Watch repairers often have to take off the hour and minute hands, which are pushed tight onto their posts. Prying them off bends the post, marks the dial or sends the hand flying. We need a watch hand remover that works in one hand while the other steadies the watch. It must draw a hand straight up its post and keep hold of it. It will be sold alone and in repair sets, to people who use it daily and handle it roughly.

The dial is covered with a thin protective film, but its lacquer still marks easily. The tool lives on a dry indoor bench, among light oil and damp fingers.

| Need | Target or limit |
|---|---|
| Pull on a tight hand | 20 N, along the post |
| Hubs | 1.4 to 2.5 mm across; top 1.0 to 1.8 mm above the film |
| Post or pipe under the hub | 0.7 to 2.0 mm |
| Room under the hub | 0.3 mm above the film |
| Seconds arbor, not to be loaded | 0.3 mm thick, up to 0.4 mm above the hub |
| Lift | at least 1.4 mm |
| Free opening over the dial | 18 mm, with a rim 3 mm high |
| Hold on the freed hand | 0.3 to 1.0 N |
| Effort for a full stroke, no hand | at most 20 N each from finger and thumb |
| Careless grip | 40 N from each, without lasting bend |
| Compartment in the repair set | 110 x 40 x 22 mm |
| Mass | at most 20 g |
| Volume | 20,000 a year |
| Factory cost | at most €3 |

The designer's answer:

### What has to happen in one squeeze

Three things must happen in order: something slips under the hub, something else pushes on the dial, and the freed hand is held. The 20 N pull divides into 10 N on each side of the post, with the same 10 N going into the dial on each side. If the two sides are unequal, the post bends.

### Layout: two jaws inside two bows

Two levers pried under the hub would be cheapest. They need both hands, though, and the pull is only straight if the two hands match.

A sleeve pushed down round a pair of jaws pulls straight. One of 16 mm outside, to enter the 18 mm opening, 30 mm long with a 1 mm brass wall, weighs about 12 g of the 20 g allowed. It is a turned part, and the jaws still need a closing motion of their own.

I choose flat strips riveted together at the top. Two inner arms carry the jaws. Two outer bows are squeezed between finger and thumb, and each ends on a foot that slides along its arm. The arms are softer than the bows, so they shut first; further squeeze flattens the bows and drives the feet down. Stamped strip also serves the €3 aim.

### Arms that bend instead of pivoting

The jaws stand 2.8 mm apart, to pass a 2.5 mm hub. Each moves in 1.4 mm. On a pivot pin through a 5.5 mm wide strip, 0.05 mm of play would let a lip 60 mm away wander 0.05 / 5.5 x 60 = 0.55 mm sideways, and the jaws would no longer match. So the arms are 0.8 mm C45 strip, hardened to 47 HRC, and bend along their 60 mm. Closing takes 3EIδ/L³, about 1 N at the lip.

Each lip is ground flat underneath to a 14° wedge with a 0.15 mm edge, which enters the 0.3 mm under the hub. A 110° V notch, 1.25 mm wide, leaves a 0.68 mm passage when the jaws are shut, so they close on the thinnest post, of 0.7 mm, and centre it. In a 1.0 mm passage that post could lie (1.0 - 0.7) / 2 = 0.15 mm or more off centre, and the plunger would miss the seconds arbor sooner. Thicker pipes bear on the notch's flanks, up to 2.2 mm.

The weakest section under the pull is beside the slot that guides the foot, where about 2.0 mm of width is left. The lip's load acts 2.7 mm off the strip: 10 x 2.7 / 0.21 mm³ is about 130 MPa. The feet also press the shut arms inward, with an estimated 12 N up to 8 mm above the lips. There the slot leaves 3.1 mm of width, and (12 x 8 + 27) / 0.33 mm³ is about 370 MPa, still low for steel at 47 HRC, which yields above 1000 MPa.

### Bows that turn a squeeze into a stroke

Hinged links would also turn a squeeze into a stroke, but they need three pins a side and a return spring. A one-piece bow is link and spring together.

Its arch has a chord of about 53 mm and a rise of 12.4 mm. An arch is longer than its chord by about 8h²/3L, so pressing the rise down to 9.9 mm gives 2.8 mm of travel. The soles start 1.2 mm above the jaws and end 1.6 mm below them.

Thickness is a compromise. At 0.5 mm I estimate 24 N a side for the full stroke, and a lasting bend from 46 N on a point of the crown. Force goes with thickness cubed and strength with its square, so 0.45 mm would need about 17.5 N but bend at about 37 N. Without a backstop I keep 0.5 mm: a stiff tool still works, a bent one doesn't. To meet both limits, the bows must go to 0.45 mm before release, and a backstop on each side must catch the bow just past full stroke, at the crown and lower down. Where it sits, and whether the thinner bow still draws a 20 N hand without lasting bend, has to be tested.

The bow is formed with 6.5° more arch than it has in the tool. This draws the foot up to its stop with an estimated 1.4 N.

### Feet that may touch a dial

The feet are PA6. Each sole has 0.5 mm rounded edges and about 2.2 x 2.8 mm of flat, so 10 N gives 1.6 MPa. It is tilted 2°, which about takes out the lean of the shut arm.

A tongue 2.15 mm wide runs in the arm's 2.4 mm slot; the slot's ends stop it after 2.8 mm. The bow's tip pushes on a shoulder and rocks there, over a tail that falls away at 14°. A 1.0 mm peg through an oblong hole in the bow pulls the foot back. Its head stands 0.2 mm clear, so that the bow can rock.

### Holding the freed hand

A sprung plunger on the centre line comes down with the feet. A thin V-shaped yoke carries it, with one leg staked to a brass stud in each foot. The yoke has to flex as the jaws shut, so it is 0.08 mm stainless 301. At 0.2 mm it would be over 15 times stiffer and would fight the arms.

The coil has 24 turns of 0.2 mm wire on a 1.6 mm mean diameter: Gd⁴/8D³n gives 0.14 N/mm. Pressed from 14.5 to 11.8 mm at rest, it gives 0.4 N, and up to about 0.8 N at full stroke over a tall hub. The brass tip has a 1.0 mm cup, 0.5 mm deep, over the seconds arbor. The wire's upper end runs in a fork in the spacer between the arms.

### A light knob on the stack

The knob steadies the tool against the palm. It holds about 3.2 cm³ of material: 27 g in brass, but about 4.5 g in rigid PVC, which can be moulded this thick. Ribs in its socket centre it on the stack, and epoxy keys into notches in the spacer's tang.

### Making 20,000 a year

- **Strips:** arms, bows, spacer and yoke are stamped. Arms and bows are formed soft and then hardened, so bend radii are at least 1.5 thicknesses on the arms and 4 on the bows. Carbon steel pieces are blackened.
- **Mouldings:** the knob's waist forces a parting line along its axis and a side core for the socket. A side core also forms each foot's sole, which keeps flash off the dial.
- **Small brass:** rivets, studs and tip are cold headed, with no turning.
- **Bought in:** the coil, wound to drawing, straightened 0.8 mm wire, and epoxy.

### Order of assembly

1. Stake the studs into the yoke. Crimp the tip on the wire, thread the wire up through coil and yoke, and pinch the flat that retains it.
2. Slip the spacer's fork over the wire and lay an arm on each side.
3. Stake each foot to its bow, then press it onto its stud from outside.
4. Hold the lips level with their notches on one pin, and set both rivets.
5. Set the jaw gap to a gauge, evenly about the plunger. Glue on the knob, and oil lightly.

### Check against the brief

| Target | Verdict |
|---|---|
| 20 N pull | Arms met, about 370 MPa; the squeeze rises to an estimated 31 N; to be tested |
| Hubs 1.4 to 2.5 mm, tops 1.0 to 1.8 mm | Wide and tall hubs met: gap 2.8 mm, plunger 2.0 mm up at rest. A 1.4 mm hub overlaps the shut notches by about 0.35 mm a side at most: to be tested |
| Post 0.7 to 2.0 mm | Met: the notches close on 0.7 mm and take up to 2.2 mm |
| 0.3 mm under the hub | The edge enters: 0.15 mm, under 0.25 mm with the shut arm's tilt. **Missed** behind it, under a wide hub on a thin post: 0.15 + 1.25 x tan 14° = 0.46 mm. The wedge must start the lift as it closes: to be tested, and a flatter wedge must be drawn before release |
| Seconds arbor | Met while the plunger is central: cup 1.0 x 0.5 mm; **missed** when a push from the side moves the tip 0.7 mm |
| Lift 1.4 mm | Not shown: the jaws rise 1.6 mm, of which up to 0.15 mm goes in reaching the hub. That leaves 0.05 mm for tolerances and flexing, which must be summed, and the stroke lengthened if they take more |
| 18 mm opening | Met: the open feet need 16 mm |
| Hold 0.3 to 1.0 N | Met: 0.4 to 0.8 N |
| Full stroke at 20 N a side | **Missed:** about 24 N |
| 40 N grip | Holds on the crown, by estimate; **missed** on a point 7 mm lower, at about 35 N |
| Compartment | Met: 95 x 33.5 x 18.5 mm |
| Mass 20 g | Met: 15 g |
| Volume 20,000 | Met by choice of process: stamping, moulding and heading |
| €3 | Not costed; stamped strip, headed brass, bending arms and a glued knob serve it. Pieces and assembly must be priced before release |
| Unmarked dial | Not shown: the soles press at 1.6 MPa, and the steel lips slide on the film, under load if the wedge lifts before the soles land. What the filmed lacquer bears must be found |
| Daily use | Not shown: a full stroke takes the bows to about 1100 MPa; their fatigue life and the yoke's must be worked out |
| Damp fingers | Open: blackening resists rust only while oiled, so the user must be told to re-oil, or the finish must change |

Two weak spots remain in rough handling. Nothing backs the crowns, so a full-strength pinch can bend a bow; a backstop would add a piece on each side. And a push from the side can move the plunger's tip by an estimated 0.7 mm, within the play of tongues and yoke. That is enough to miss the arbor, so the tool must be set down square. In rough daily use it won't always be, so before release the play must be cut until the tip strays by less than (1.0 - 0.3) / 2 = 0.35 mm; how closely the tongues can run without sticking has to be tested. That limit counts on a centred post, which the notches see to. None of these changes is in the model yet: it still has the 14° wedge, 0.5 mm bows, no backstops and the full play.

design.py (build123d, millimetres) builds the pieces and their assembly, and ends with product, the parts list, where each made piece names the folder of its shop programs. Its other words: bodies: what moves as one, the first standing still; joins: how the copies of a body hold; joints: a tree, each at 0 in the pose drawn; after: joints that move first; flexible: thin and springy; stops: copies that meet at the end of a range; loops: pins that close a linkage; followers: pushed along until they touch; springs: their two ends; order: each copy with the way it comes from, and how far; show: about six seconds of the product at work; stands: false if it is held, hung or bolted down; set: formed after fitting; along: threaded on before the wire is fixed; flexes: a piece that bends as the hinge; yearly: how many are made in a year; spec: the ratings, loads, sizes and flows of such a product.

FILE: design.py
"""Watch hand remover: squeezing the bows shuts the jaws, then pushes the feet out past them."""
from math import cos, degrees, pi, radians, sin, tan

from build123d import *

# The tool's axis is y, from the jaws' ground face (y = 0) to the knob; the strips stand on edge.

# Strip stack
STRIP_W = 5.5
SPACER_T, ARM_T, BOW_T = 1.0, 0.8, 0.5
STACK_T = SPACER_T + 2 * (ARM_T + BOW_T)
STACK_TOP, TANG_TOP = 81.0, 89.0  # the spacer runs on as the knob's tang
GLUE_Y, GLUE_R = 85.0, 1.0  # notches in the tang, which the knob's glue keys into
CORNER_R = 0.6
RIVET_Y = 68.3
RIVET_PITCH = 7.0  # a second rivet, inside the knob, keeps the strips in line
RIVET_YS = (RIVET_Y, RIVET_Y + RIVET_PITCH)
RIVET_D, RIVET_HOLE, RIVET_HEAD_D, RIVET_HEAD_H, RIVET_EDGE_R = 1.5, 1.6, 2.4, 0.6, 0.2

# Jaw arm
ROOT_Y, SPLAY, ROOT_R = 60.0, 3.2, 4.0
JAW_GAP = 2.8  # set to a gauge after riveting, against the bows' preload
LIP_SLOPE, LIP_R, LIP_EDGE, LIP_W = 14.0, 1.2, 0.15, 3.5
ARM_TAPER_Y = 8.0
# The shut V notches leave 0.68, to close on a minute hand's 0.7 pinion; an hour hand's pipe, to 2.2, bears on their flanks
NOTCH_W, NOTCH_ANGLE, NOTCH_R = 1.25, 110.0, 0.4
SLOT_W, SLOT_R = 2.4, 0.6
STUD_Y, FOOT_TRAVEL = 7.0, 2.8  # the soles end 1.6 beyond the jaws

# Foot; places along it are measured up from the stud
FOOT_W, FOOT_T, FOOT_TAPER, FOOT_EDGE_R, DRAFT = 4.0, 3.2, 3.0, 0.5, 1.0
SOLE = -5.8  # only 1.2 short of the jaws, which spares the bows an idle stroke
SHOULDER, PEG_AT, TAIL_END = 1.1, 2.8, 5.0
SOLE_TILT = 2.0  # takes out the splay of the shut arm, so that the sole lies flat on the dial
# The bow's tip rocks on a land at the shoulder. The tail falls away under it, so it sinks from the peg's head.
TAIL_T, TAIL_LAND, TAIL_SLOPE = 1.9, 0.3, 14.0
PEG_D, PEG_HEAD_D, PEG_HEAD_H = 1.0, 1.8, 0.4
PEG_HOLE_L, PEG_HOLE_W = 1.6, 1.3  # oblong, so that the rocked bow stays 0.2 clear of the peg
PEG_PLAY = 0.2  # under the head, which is staked to a stop on a forked shim of this thickness
TONGUE_START, TONGUE_END, TONGUE_PLAY = -1.3, 4.6, 0.25  # guides and stops the foot in the arm's slot
TONGUE_HOLE_D, FOOT_HOLE_D, FOOT_HOLE_DEPTH = 1.3, 1.1, 2.4  # the pin slips through the tongue, and grips beyond it

# Guide stud: it carries the yoke, and keeps the foot on the arm
STUD_HEAD_D, STUD_HEAD_H, STUD_EDGE_R = 3.6, 0.5, 0.4
STUD_PIN_D, STUD_PIN_L, STUD_LEAD = 1.2, 2.2, 0.2  # this much is knurled, and pressed into the foot
STUD_NECK_D, EYE_PLAY, EYE_R = 1.6, 0.15, 0.5  # a neck centres the yoke's square eye, and fills it when staked
COLLAR_D, SLIDE_PLAY = 2.1, 0.2  # the staked collar seats on the tongue, and holds the yoke so far off the arm

# Bow: 4 N on its crown shuts the jaw, and 24 N pushes the foot to its stop, at 1100 MPa; a tight hand takes 22 to 31 N.
# Hardened after forming, it sets from 1450 MPa: about 46 N on a point of the crown, or 56 N under a fingertip there.
BOW_KNEE_Y, BOW_TOP_SLOPE = 65.6, 41.0
BOW_HEEL, BOW_LOW_SLOPE = 5.4, 37.0
BOW_R, BOW_KNEE_R, BOW_HEEL_R = 31.0, 2.5, 2.0
BOW_TAPER_Y, BOW_END_W = 19.0, 4.0
BOW_PRELOAD = 6.5  # degrees of extra arch when free, which take up the peg's play and draw the foot to its stop with 1.4 N

# Yoke: thin, so that its legs let the jaws shut before the feet reach the dial
YOKE_T, YOKE_W, YOKE_R = 0.08, 3.8, 0.6
YOKE_Y, YOKE_TOP_W, YOKE_KNEE = 17.0, 3.0, 2.2
YOKE_HOLE = 0.9

# Plunger
WIRE_D = 0.8
WIRE_TOP = 64.0
PINCH_W, PINCH_L = 1.5, 1.2  # a flat on the wire, which rests on the yoke
TIP_Y, TIP_D, TIP_H, TIP_NECK_D, TIP_L, TIP_EDGE_R = 2.0, 2.5, 1.3, 1.8, 3.2, 0.2
TIP_BORE_DEPTH, TIP_PLAY = 1.8, 0.05  # the neck slips over the wire with this play, and is crimped shut
TIP_CUP_D, TIP_CUP_DEPTH = 1.0, 0.5  # clears the seconds arbor
COIL_D, COIL_WIRE, COIL_TURNS, COIL_FREE = 1.8, 0.2, 24, 14.5
GUIDE_W, PLUNGER_TRAVEL = 1.0, 2.2  # a fork in the spacer guides the wire
COIL_Y = TIP_Y + TIP_L
COIL_L = YOKE_Y - YOKE_T / 2 - COIL_Y
WIRE_Y = COIL_Y - TIP_BORE_DEPTH

# Knob; places along it are measured from its mouth
KNOB_Y, KNOB_L, KNOB_D = 71.0, 24.0, 18.5
MOUTH_D, MOUTH_R, SOCKET_D = 10.6, 0.6, 7.0
WAIST_D, WAIST_AT, BELLY_AT, DOME_AT, KNOB_BLEND = 9.2, 4.6, 16.4, 18.0, 7.0
CROWN_D = 4.0  # a flat where the sprue is cut off
SOCKET_DEPTH, SOCKET_DRAFT = 18.5, 0.5
RIB_AT, RIB_W, RIB_LEAD = 6.5, 1.4, 1.5  # four ribs centre the stack and the tang
RIB_PLAY = 0.1  # filled with epoxy

AXIS_Z = KNOB_D / 2
STUD_AT = Pos(SPACER_T / 2 + (ROOT_Y - STUD_Y) * tan(radians(SPLAY)) + ARM_T / cos(radians(SPLAY)), STUD_Y) * Rot(0, 0, SPLAY)
UNDER_HEAD = ARM_T + SLIDE_PLAY + YOKE_T
EYE_W = STUD_NECK_D + EYE_PLAY
SLOT_END = TONGUE_START - FOOT_TRAVEL
NOTCH_DEPTH = NOTCH_W / 2 / tan(radians(NOTCH_ANGLE / 2))
JAW_SWING = degrees(JAW_GAP / 2 / ROOT_Y)
UPRIGHT, FROM_END = (Align.CENTER, Align.CENTER, Align.MIN), (Align.MIN, Align.CENTER)


def on_arm(out, up):
    """A point beside the right arm: out from its outer face, and up along it from the stud."""
    return (STUD_AT * Pos(out, up)).position


def heading(angle):
    return Vector(cos(radians(angle)), sin(radians(angle)))


def corner(a, a_angle, b, b_angle):
    """Where the lines through a and b meet."""
    u, v = heading(a_angle), heading(b_angle)
    return a + u * ((b - a).cross(v).Z / u.cross(v).Z)


# Each bent strip: the corners of its middle line, and the inside radius of each bend
arm_top, arm_middle = Vector((SPACER_T + ARM_T) / 2, STACK_TOP), on_arm(-ARM_T / 2, 0)
lip_end = Vector(JAW_GAP / 2, LIP_EDGE) + heading(LIP_SLOPE - 90) * ARM_T / 2
ARM_LINE = [arm_top, corner(arm_top, 90, arm_middle, 90 + SPLAY), corner(arm_middle, 90 + SPLAY, lip_end, LIP_SLOPE), lip_end]
ARM_RADII = [ROOT_R, LIP_R]

bow_knee, bow_heel = Vector((STACK_T - BOW_T) / 2, BOW_KNEE_Y), on_arm(TAIL_T + BOW_T / 2, BOW_HEEL)
bow_crown = corner(bow_knee, BOW_TOP_SLOPE - 90, bow_heel, 90 - BOW_LOW_SLOPE)
BOW_LINE = [Vector(bow_knee.X, STACK_TOP), bow_knee, bow_crown, bow_heel, on_arm(TAIL_T + BOW_T / 2, SHOULDER)]
BOW_RADII = [BOW_KNEE_R, BOW_R, BOW_HEEL_R]

YOKE_OUT = YOKE_T / 2 - UNDER_HEAD
yoke_leg = [Vector(YOKE_TOP_W / 2, YOKE_Y), on_arm(YOKE_OUT, YOKE_KNEE), on_arm(YOKE_OUT, -YOKE_W / 2)]
YOKE_LINE = [Vector(-p.X, p.Y) for p in reversed(yoke_leg)] + yoke_leg
YOKE_RADII = [YOKE_R] * 4


def strip_edge(line, radii, t):
    """A bent strip, seen on its edge."""
    with BuildSketch() as edge:
        with BuildLine() as middle:
            Polyline(*line)
            for point, r in zip(line[1:], radii):
                fillet(middle.vertices().sort_by_distance(point)[0], r + t / 2)
        trace(line_width=t)
    return edge.sketch


def strip_face(end_y, end_w, taper_y, top=STACK_TOP):
    """A strip of the stack, seen on its face: rivet holes, and a lower end that narrows from taper_y."""
    with BuildSketch() as face:
        side = [(end_y, end_w / 2), (taper_y, STRIP_W / 2), (top, STRIP_W / 2)]
        Polygon(*[(y, -z) for y, z in side], *reversed(side), align=None)
        fillet(face.vertices().group_by(Axis.X)[-1], CORNER_R)
        with Locations(*[(y, 0) for y in RIVET_YS]):
            Circle(RIVET_HOLE / 2, mode=Mode.SUBTRACT)
    return face.sketch


def arm_plane(out):
    return Plane(on_arm(out, 0), x_dir=heading(90 + SPLAY), z_dir=heading(SPLAY))


def make_jaw_arm():
    with BuildPart() as arm:
        extrude(strip_edge(ARM_LINE, ARM_RADII, ARM_T), STRIP_W / 2, dir=(0, 0, 1), both=True)
        with BuildSketch(Plane.YZ):  # the lip's underside is ground flat at y = 0, which bevels its edge
            add(strip_face(0, LIP_W, ARM_TAPER_Y))
        extrude(amount=KNOB_D, mode=Mode.INTERSECT)
        with BuildSketch(arm_plane(0)):
            with Locations((SLOT_END, 0)):
                RectangleRounded(TONGUE_END - SLOT_END, SLOT_W, SLOT_R, align=FROM_END)
        extrude(amount=-ARM_T, mode=Mode.SUBTRACT)
        with BuildSketch(Plane(lip_end, x_dir=heading(LIP_SLOPE), z_dir=heading(LIP_SLOPE - 90))) as notch:
            Polygon((0, -NOTCH_W / 2), (NOTCH_DEPTH, 0), (0, NOTCH_W / 2), (-NOTCH_DEPTH, 0), align=None)
            fillet(notch.vertices().sort_by(Axis.X)[-1], NOTCH_R)
        extrude(amount=ARM_T, both=True, mode=Mode.SUBTRACT)
    return arm.part


def make_bow():
    with BuildPart() as bow:
        extrude(strip_edge(BOW_LINE, BOW_RADII, BOW_T), STRIP_W / 2, dir=(0, 0, 1), both=True)
        with BuildSketch(Plane.YZ) as face:
            add(strip_face(BOW_LINE[-1].Y, BOW_END_W, BOW_TAPER_Y))
            fillet(face.vertices().group_by(Axis.X)[0], CORNER_R)
        extrude(amount=KNOB_D, mode=Mode.INTERSECT)
        with BuildSketch(arm_plane(TAIL_T)):
            with Locations((PEG_AT, 0)):
                SlotOverall(PEG_HOLE_L, PEG_HOLE_W)
        extrude(amount=2 * BOW_T, both=True, mode=Mode.SUBTRACT)
    return bow.part


def make_spacer():
    with BuildPart() as spacer:
        with BuildSketch():
            add(strip_face(ROOT_Y, STRIP_W, RIVET_Y, TANG_TOP))
            with Locations((ROOT_Y, 0)):
                SlotOverall(2 * (WIRE_TOP + PLUNGER_TRAVEL - ROOT_Y), GUIDE_W, mode=Mode.SUBTRACT)
            with Locations((GLUE_Y, STRIP_W / 2), (GLUE_Y, -STRIP_W / 2)):
                Circle(GLUE_R, mode=Mode.SUBTRACT)
        extrude(amount=SPACER_T / 2, both=True)
    return spacer.part


def make_yoke():
    with BuildPart() as yoke:
        extrude(strip_edge(YOKE_LINE, YOKE_RADII, YOKE_T), YOKE_W / 2, dir=(0, 0, 1), both=True)
        with BuildSketch(arm_plane(YOKE_OUT)):  # each leg ends in a square eye, which can't turn on its stud
            Rectangle(YOKE_W, YOKE_W, align=(Align.MAX, Align.CENTER))
            Circle(YOKE_W / 2, mode=Mode.SUBTRACT)
            RectangleRounded(EYE_W, EYE_W, EYE_R)
        eye = extrude(amount=YOKE_T, both=True, mode=Mode.SUBTRACT)
        mirror(eye, Plane.YZ, mode=Mode.SUBTRACT)
        with BuildSketch(Plane.XZ.offset(-YOKE_Y)):
            Circle(YOKE_HOLE / 2)
        extrude(amount=YOKE_T, both=True, mode=Mode.SUBTRACT)
    return yoke.part


def make_foot(staked=True):
    """Slides on z = 0, with the stud's hole on the z axis and the sole toward -x."""
    lean, land = tan(radians(DRAFT)), SHOULDER + TAIL_LAND
    end_t = TAIL_T - (TAIL_END - land) * tan(radians(TAIL_SLOPE))
    peg_h = TAIL_T + BOW_T + PEG_PLAY
    with BuildPart() as foot:
        with BuildSketch(Plane.XZ):
            Polygon((SOLE, 0), (TAIL_END, 0), (TAIL_END - end_t * lean, end_t), (land, TAIL_T), (SHOULDER, TAIL_T),
                    (SHOULDER - (FOOT_T - TAIL_T) * lean, FOOT_T), (SOLE - FOOT_T * tan(radians(SOLE_TILT)), FOOT_T), align=None)
        extrude(amount=FOOT_W / 2, both=True)
        with BuildSketch(Plane.YZ):
            Trapezoid(FOOT_W, FOOT_T, 90 - FOOT_TAPER, align=(Align.CENTER, Align.MIN))
        extrude(amount=2 * TAIL_END, both=True, mode=Mode.INTERSECT)
        sole, tail_end = foot.faces().sort_by(Axis.X)[0], foot.faces().sort_by(Axis.X)[-1]
        fillet([*sole.edges(), *tail_end.edges().sort_by(Axis.Z)[1:], *foot.edges().group_by(Axis.Z)[-1]], FOOT_EDGE_R)
        with BuildSketch(Pos(TONGUE_START, 0)):
            RectangleRounded(TONGUE_END - TONGUE_START, SLOT_W - TONGUE_PLAY, SLOT_R, align=FROM_END)
        extrude(amount=-ARM_T)
        with Locations(Plane.YX.offset(ARM_T)):
            CounterBoreHole(FOOT_HOLE_D / 2, TONGUE_HOLE_D / 2, ARM_T, ARM_T + FOOT_HOLE_DEPTH)
        with Locations((PEG_AT, 0)):
            Cylinder(PEG_D / 2, peg_h + (0 if staked else PEG_HEAD_H * (PEG_HEAD_D / PEG_D) ** 2), align=UPRIGHT)
        if staked:
            with Locations((PEG_AT, 0, peg_h)):
                Cylinder(PEG_HEAD_D / 2, PEG_HEAD_H, align=UPRIGHT)
            fillet(foot.edges(Select.LAST).sort_by(Axis.Z)[-1], PEG_HEAD_H / 2)
    return foot.part


def make_guide_stud():
    """Drawn on the foot's axes: the yoke's eye is staked fast between its head and its collar."""
    with BuildPart() as stud:
        with Locations((0, 0, -UNDER_HEAD - STUD_HEAD_H)):
            Cylinder(STUD_HEAD_D / 2, STUD_HEAD_H, align=UPRIGHT)
        fillet(stud.edges().sort_by(Axis.Z)[0], STUD_EDGE_R)
        with BuildSketch(Plane.XY.offset(-UNDER_HEAD)):
            RectangleRounded(EYE_W, EYE_W, EYE_R)
        extrude(amount=YOKE_T)
        with Locations((0, 0, YOKE_T - UNDER_HEAD)):
            Cylinder(COLLAR_D / 2, SLIDE_PLAY, align=UPRIGHT)
            Cylinder(STUD_PIN_D / 2, SLIDE_PLAY + ARM_T + STUD_PIN_L, align=UPRIGHT)
        chamfer(stud.edges().sort_by(Axis.Z)[-1], STUD_LEAD)
    return stud.part


def make_rivet():
    with BuildPart() as rivet:
        Cylinder(RIVET_D / 2, STACK_T)
        with Locations(*[(0, 0, way * (STACK_T + RIVET_HEAD_H) / 2) for way in (1, -1)]):
            Cylinder(RIVET_HEAD_D / 2, RIVET_HEAD_H)
        ends = rivet.edges().sort_by(Axis.Z)
        fillet([ends[0], ends[-1]], RIVET_EDGE_R)
    return rivet.part


def make_plunger_tip():
    with BuildPart() as tip:
        Cylinder(TIP_D / 2, TIP_H, align=UPRIGHT)
        fillet(tip.edges().sort_by(Axis.Z)[0], TIP_EDGE_R)
        Cylinder(TIP_NECK_D / 2, TIP_L, align=UPRIGHT)
        Cylinder(TIP_CUP_D / 2, TIP_CUP_DEPTH, align=UPRIGHT, mode=Mode.SUBTRACT)
        with Locations((0, 0, TIP_L)):
            Hole(WIRE_D / 2, TIP_BORE_DEPTH)
    return tip.part


def make_plunger_wire():
    with BuildPart() as wire:
        Cylinder(WIRE_D / 2, WIRE_TOP - WIRE_Y, align=UPRIGHT)
        with Locations((0, 0, YOKE_Y + YOKE_T / 2 - WIRE_Y)):
            Cylinder(WIRE_D / 2, PINCH_L, align=UPRIGHT, mode=Mode.SUBTRACT)
            Box(PINCH_W, pi * WIRE_D**2 / 4 / PINCH_W, PINCH_L, align=UPRIGHT)
    return wire.part


def make_plunger_spring():
    with BuildPart() as coil:
        with BuildSketch():
            Circle(COIL_D / 2)
            Circle(COIL_D / 2 - COIL_WIRE, mode=Mode.SUBTRACT)
        extrude(amount=COIL_L)
    return coil.part


def make_knob():
    """Solid rigid PVC, as for a screwdriver's handle; a step in the ribs seats on the top of the stack."""
    seat, socket = STACK_TOP - KNOB_Y, SOCKET_D / 2
    with BuildPart() as knob:
        with BuildSketch(Plane.XZ) as half:
            mouth, waist, belly = (MOUTH_D / 2, 0), (WAIST_D / 2, WAIST_AT), (KNOB_D / 2, BELLY_AT)
            floor = (socket - SOCKET_DEPTH * tan(radians(SOCKET_DRAFT)), SOCKET_DEPTH)
            with BuildLine():
                Polyline((CROWN_D / 2, KNOB_L), (0, KNOB_L), (0, SOCKET_DEPTH), floor, (socket, 0), mouth, waist, belly, (KNOB_D / 2, DOME_AT))
                EllipticalCenterArc((CROWN_D / 2, DOME_AT), (KNOB_D - CROWN_D) / 2, KNOB_L - DOME_AT)
            make_face()
            for point, r in ((mouth, MOUTH_R), (waist, KNOB_BLEND), (belly, KNOB_BLEND)):
                fillet(half.vertices().sort_by_distance(point)[0], r)
        revolve(axis=Axis.Z)
        for across, start, bars in ((STACK_T, RIB_AT, 2), (SPACER_T, seat, 1)):  # four ribs, then a step on two of them
            with BuildSketch(Plane.XY.offset(SOCKET_DEPTH)):
                with PolarLocations(0, bars, angular_range=180):
                    Rectangle(SOCKET_D + RIB_W, RIB_W)
                Rectangle(across + 2 * RIB_PLAY, STRIP_W + 2 * RIB_PLAY, mode=Mode.SUBTRACT)
            extrude(amount=start - SOCKET_DEPTH, taper=SOCKET_DRAFT)
        with Locations((0, 0, RIB_AT)):
            Cone(STACK_T / 2 + RIB_LEAD, STACK_T / 2, RIB_LEAD, align=UPRIGHT, mode=Mode.SUBTRACT)
    return knob.part


AXIS = Pos(0, 0, AXIS_Z)
SIDES = [AXIS, AXIS * Rot(0, 180, 0)]
ACROSS = Location(Plane.YZ)


def along(y):
    return AXIS * Pos(0, y) * Rot(-90, 0, 0)


if __name__ == "__main__":
    arm, bow, foot, stud, rivet = make_jaw_arm(), make_bow(), make_foot(), make_guide_stud(), make_rivet()
    assembly = Compound(children=[
        along(KNOB_Y) * make_knob(),  # Knob-1
        AXIS * ACROSS * make_spacer(),  # Spacer-1
        *[side * arm for side in SIDES],  # Jaw arm
        *[side * bow for side in SIDES],  # Bow
        *[AXIS * Pos(0, y) * ACROSS * rivet for y in RIVET_YS],  # Rivet
        *[side * STUD_AT * ACROSS * foot for side in SIDES],  # Foot
        *[side * STUD_AT * ACROSS * stud for side in SIDES],  # Guide stud
        AXIS * make_yoke(),  # Yoke-1
        along(WIRE_Y) * make_plunger_wire(),  # Plunger wire-1
        along(COIL_Y) * make_plunger_spring(),  # Plunger spring-1
        along(TIP_Y) * make_plunger_tip(),  # Plunger tip-1
    ])


def at(point, way=1):
    return [way * point.X, point.Y, AXIS_Z]


HALVES = [(1, "right", 1), (2, "left", -1)]  # copy, name, side of the axis
BOW_TOUCH = strip_edge(BOW_LINE, BOW_RADII, BOW_T).edges().sort_by(Axis.X)[-1].center()  # where the finger presses
DOWN_ARM, OFF_ARM = heading(SPLAY - 90), heading(SPLAY)
YOKE_TRAVEL = FOOT_TRAVEL + JAW_GAP / 2 * tan(radians(SPLAY))  # the studs also drop a little as the arms shut
OPEN, FEET_IN, FEET_OUT = {"right jaw": 0, "left jaw": 0}, {"right push": 0, "left push": 0}, {"right push": FOOT_TRAVEL, "left push": FOOT_TRAVEL}
SHUT = {"right jaw": JAW_SWING, "left jaw": JAW_SWING}

product = {
    "name": "Watch hand remover",
    "yearly": 20000,
    "stands": False,
    "pieces": {
        "Knob": {"folder": "knob", "material": "PVC", "finish": "#f8b551 plastic"},
        "Spacer": {"folder": "spacer", "material": "steel DC01", "finish": "blackened steel"},
        "Jaw arm": {"folder": "jaw_arm", "material": "steel C45", "finish": "blackened steel", "flexible": True},
        "Bow": {"folder": "bow", "material": "spring steel", "finish": "blackened steel", "flexible": True},
        "Rivet": {"folder": "rivet", "material": "brass C260", "finish": "brass", "set": True},
        "Foot": {"folder": "foot", "material": "PA6", "finish": "#ece6cf plastic", "set": True},
        "Guide stud": {"folder": "guide_stud", "material": "brass C260", "finish": "brass", "set": True},
        "Yoke": {"folder": "yoke", "material": "stainless spring steel 301", "finish": "stainless steel", "flexible": True},
        "Plunger wire": {"folder": "plunger_wire", "material": "steel C45", "finish": "blackened steel", "set": True},
        "Plunger spring": {"folder": "plunger_spring", "material": "stainless steel 304", "finish": "stainless steel"},
        "Plunger tip": {"folder": "plunger_tip", "material": "brass C260", "finish": "brass"},
    },
    "bodies": {
        "stack": ["Knob-1", "Spacer-1", "Rivet-1", "Rivet-2"],
        **{f"{name} arm": [f"Jaw arm-{n}"] for n, name, _ in HALVES},
        **{f"{name} foot": [f"Foot-{n}", f"Guide stud-{n}", f"Bow-{n}"] for n, name, _ in HALVES},
        "yoke": ["Yoke-1"],
        "plunger": ["Plunger wire-1", "Plunger tip-1"],
    },

    "joins": [
        *[[f"Rivet-{n}", "Spacer-1", "stake"] for n in (1, 2)],  # each rivet clamps both bows, both arms and the spacer
        ["Knob-1", "Spacer-1", "glue"],
        *[[f"Foot-{n}", f"Bow-{n}", "stake"] for n in (1, 2)],  # the head stands clear of the bow, which stays free to rock
        *[[f"Guide stud-{n}", f"Foot-{n}", "press"] for n in (1, 2)],
        ["Plunger tip-1", "Plunger wire-1", "crimp"],
    ],

    "joints": [
        # Each arm bends along its free length
        *[{"name": f"{name} jaw", "type": "hinge", "on": "stack", "moves": f"{name} arm", "at": at(ARM_LINE[1], way),
           "axis": [0, 0, -way], "range": [0, JAW_SWING], "flexes": f"Jaw arm-{n}"} for n, name, way in HALVES],
        # One squeeze drives jaws and feet; nothing locks the feet, which have hardly moved when the jaws meet
        *[{"name": f"{name} push", "type": "slide", "on": f"{name} arm", "moves": f"{name} foot", "at": at(arm_middle, way),
           "axis": [way * DOWN_ARM.X, DOWN_ARM.Y, 0], "range": [0, FOOT_TRAVEL], "after": SHUT} for n, name, way in HALVES],
        {"name": "yoke", "type": "slide", "on": "stack", "moves": "yoke", "at": [0, YOKE_Y, AXIS_Z], "axis": [0, -1, 0], "range": [0, YOKE_TRAVEL]},
        # The plunger runs in the spacer's fork as well. This is its range with the feet in; it grows as the yoke comes down
        {"name": "plunger", "type": "slide", "on": "yoke", "moves": "plunger", "at": [0, YOKE_Y, AXIS_Z], "axis": [0, 1, 0], "range": [0, PLUNGER_TRAVEL]},
    ],
    "loops": [{"between": ["yoke", f"{name} foot"], "type": "slot", "at": at(on_arm(YOKE_OUT, 0), way), "axis": [0, 0, 1], "along": [1, 0, 0]} for n, name, way in HALVES],
    "followers": [{"joint": "plunger", "between": ["Plunger tip-1", "Jaw arm-1", "Jaw arm-2"], "toward": -1}],
    "stops": [
        *[{"joint": f"{name} jaw", "at": JAW_SWING, "between": [f"Jaw arm-{n}", f"Jaw arm-{3 - n}"]} for n, name, _ in HALVES],
        *[{"joint": f"{name} push", "at": end, "between": [f"Foot-{n}", f"Jaw arm-{n}"]} for n, name, _ in HALVES for end in (0, FOOT_TRAVEL)],
        {"joint": "plunger", "at": 0, "between": ["Plunger wire-1", "Yoke-1"]},
        {"joint": "plunger", "at": PLUNGER_TRAVEL, "between": ["Plunger wire-1", "Spacer-1"]},
    ],
    "springs": [
        *[{"copy": f"Bow-{n}", "from": ["stack", at(Vector(bow_knee.X, RIVET_Y), way)], "to": [f"{name} foot", at(BOW_LINE[-1], way)]} for n, name, way in HALVES],
        {"copy": "Plunger spring-1", "from": ["plunger", [0, COIL_Y, AXIS_Z]], "to": ["yoke", [0, COIL_Y + COIL_L, AXIS_Z]]},
    ],
    "order": [
        # The studs are staked in the yoke on the bench, back to back on a forked anvil; the plunger is then built in it
        {"put": ["Yoke-1"]},
        *[{"put": [f"Guide stud-{n}"], "path": [[-way * 3.5 * OFF_ARM.X, -3.5 * OFF_ARM.Y, 0], [0, 0, 10]]} for n, _, way in HALVES],
        {"put": ["Plunger spring-1"], "from": [0, 0, 1], "travel": 10},
        {"group": "plunger", "steps": [{"put": ["Plunger wire-1"]}, {"put": ["Plunger tip-1"], "from": [0, -1, 0], "travel": 5}]},
        {"put": ["@plunger"], "from": [0, -1, 0], "travel": 70},
        {"put": ["Spacer-1"], "from": [0, 1, 0], "travel": 10},
        *[{"put": [f"Jaw arm-{n}"], "from": [way, 0, 0], "travel": 10} for n, _, way in HALVES],
        # Each foot is staked to its bow, and then pressed onto its stud from outside, in a nest that holds foot and yoke square to the arm
        *[step for n, name, way in HALVES for step in (
            {"group": f"{name} bow", "steps": [{"put": [f"Bow-{n}"]}, {"put": [f"Foot-{n}"], "from": [-way * OFF_ARM.X, -OFF_ARM.Y, 0], "travel": 3}]},
            {"put": [f"@{name} bow"], "from": [way * OFF_ARM.X, OFF_ARM.Y, 0], "travel": 10})],
        # A jig holds the lips level, with their notches on one pin, while the rivets swell to fill their holes;
        # the arms are then set to the gap gauge, evenly about the plunger
        {"put": ["Rivet-1", "Rivet-2"], "from": [-1, 0, 0], "travel": 10},
        {"put": ["Knob-1"], "from": [0, 1, 0], "travel": 25},
    ],
    "spec": {
        "size": [34, 95, 19],
        "grams": 15,
        "loads": [load for n, _, way in HALVES for load in (  # a tight watch hand comes off at 20 N, for a squeeze of up to 31 N
            {"on": f"Jaw arm-{n}", "newtons": 10, "way": [0, -1, 0], "at": at(lip_end, way)},
            {"on": f"Bow-{n}", "newtons": 31, "way": [-way, 0, 0], "at": at(BOW_TOUCH, way)})],
    },
    "show": [{"move": jaws | feet, "seconds": seconds} for jaws, feet, seconds in (
        (SHUT, FEET_IN, 1.2), (SHUT, FEET_OUT, 1.8), (SHUT, FEET_IN, 1.8), (OPEN, FEET_IN, 1.2))],
}
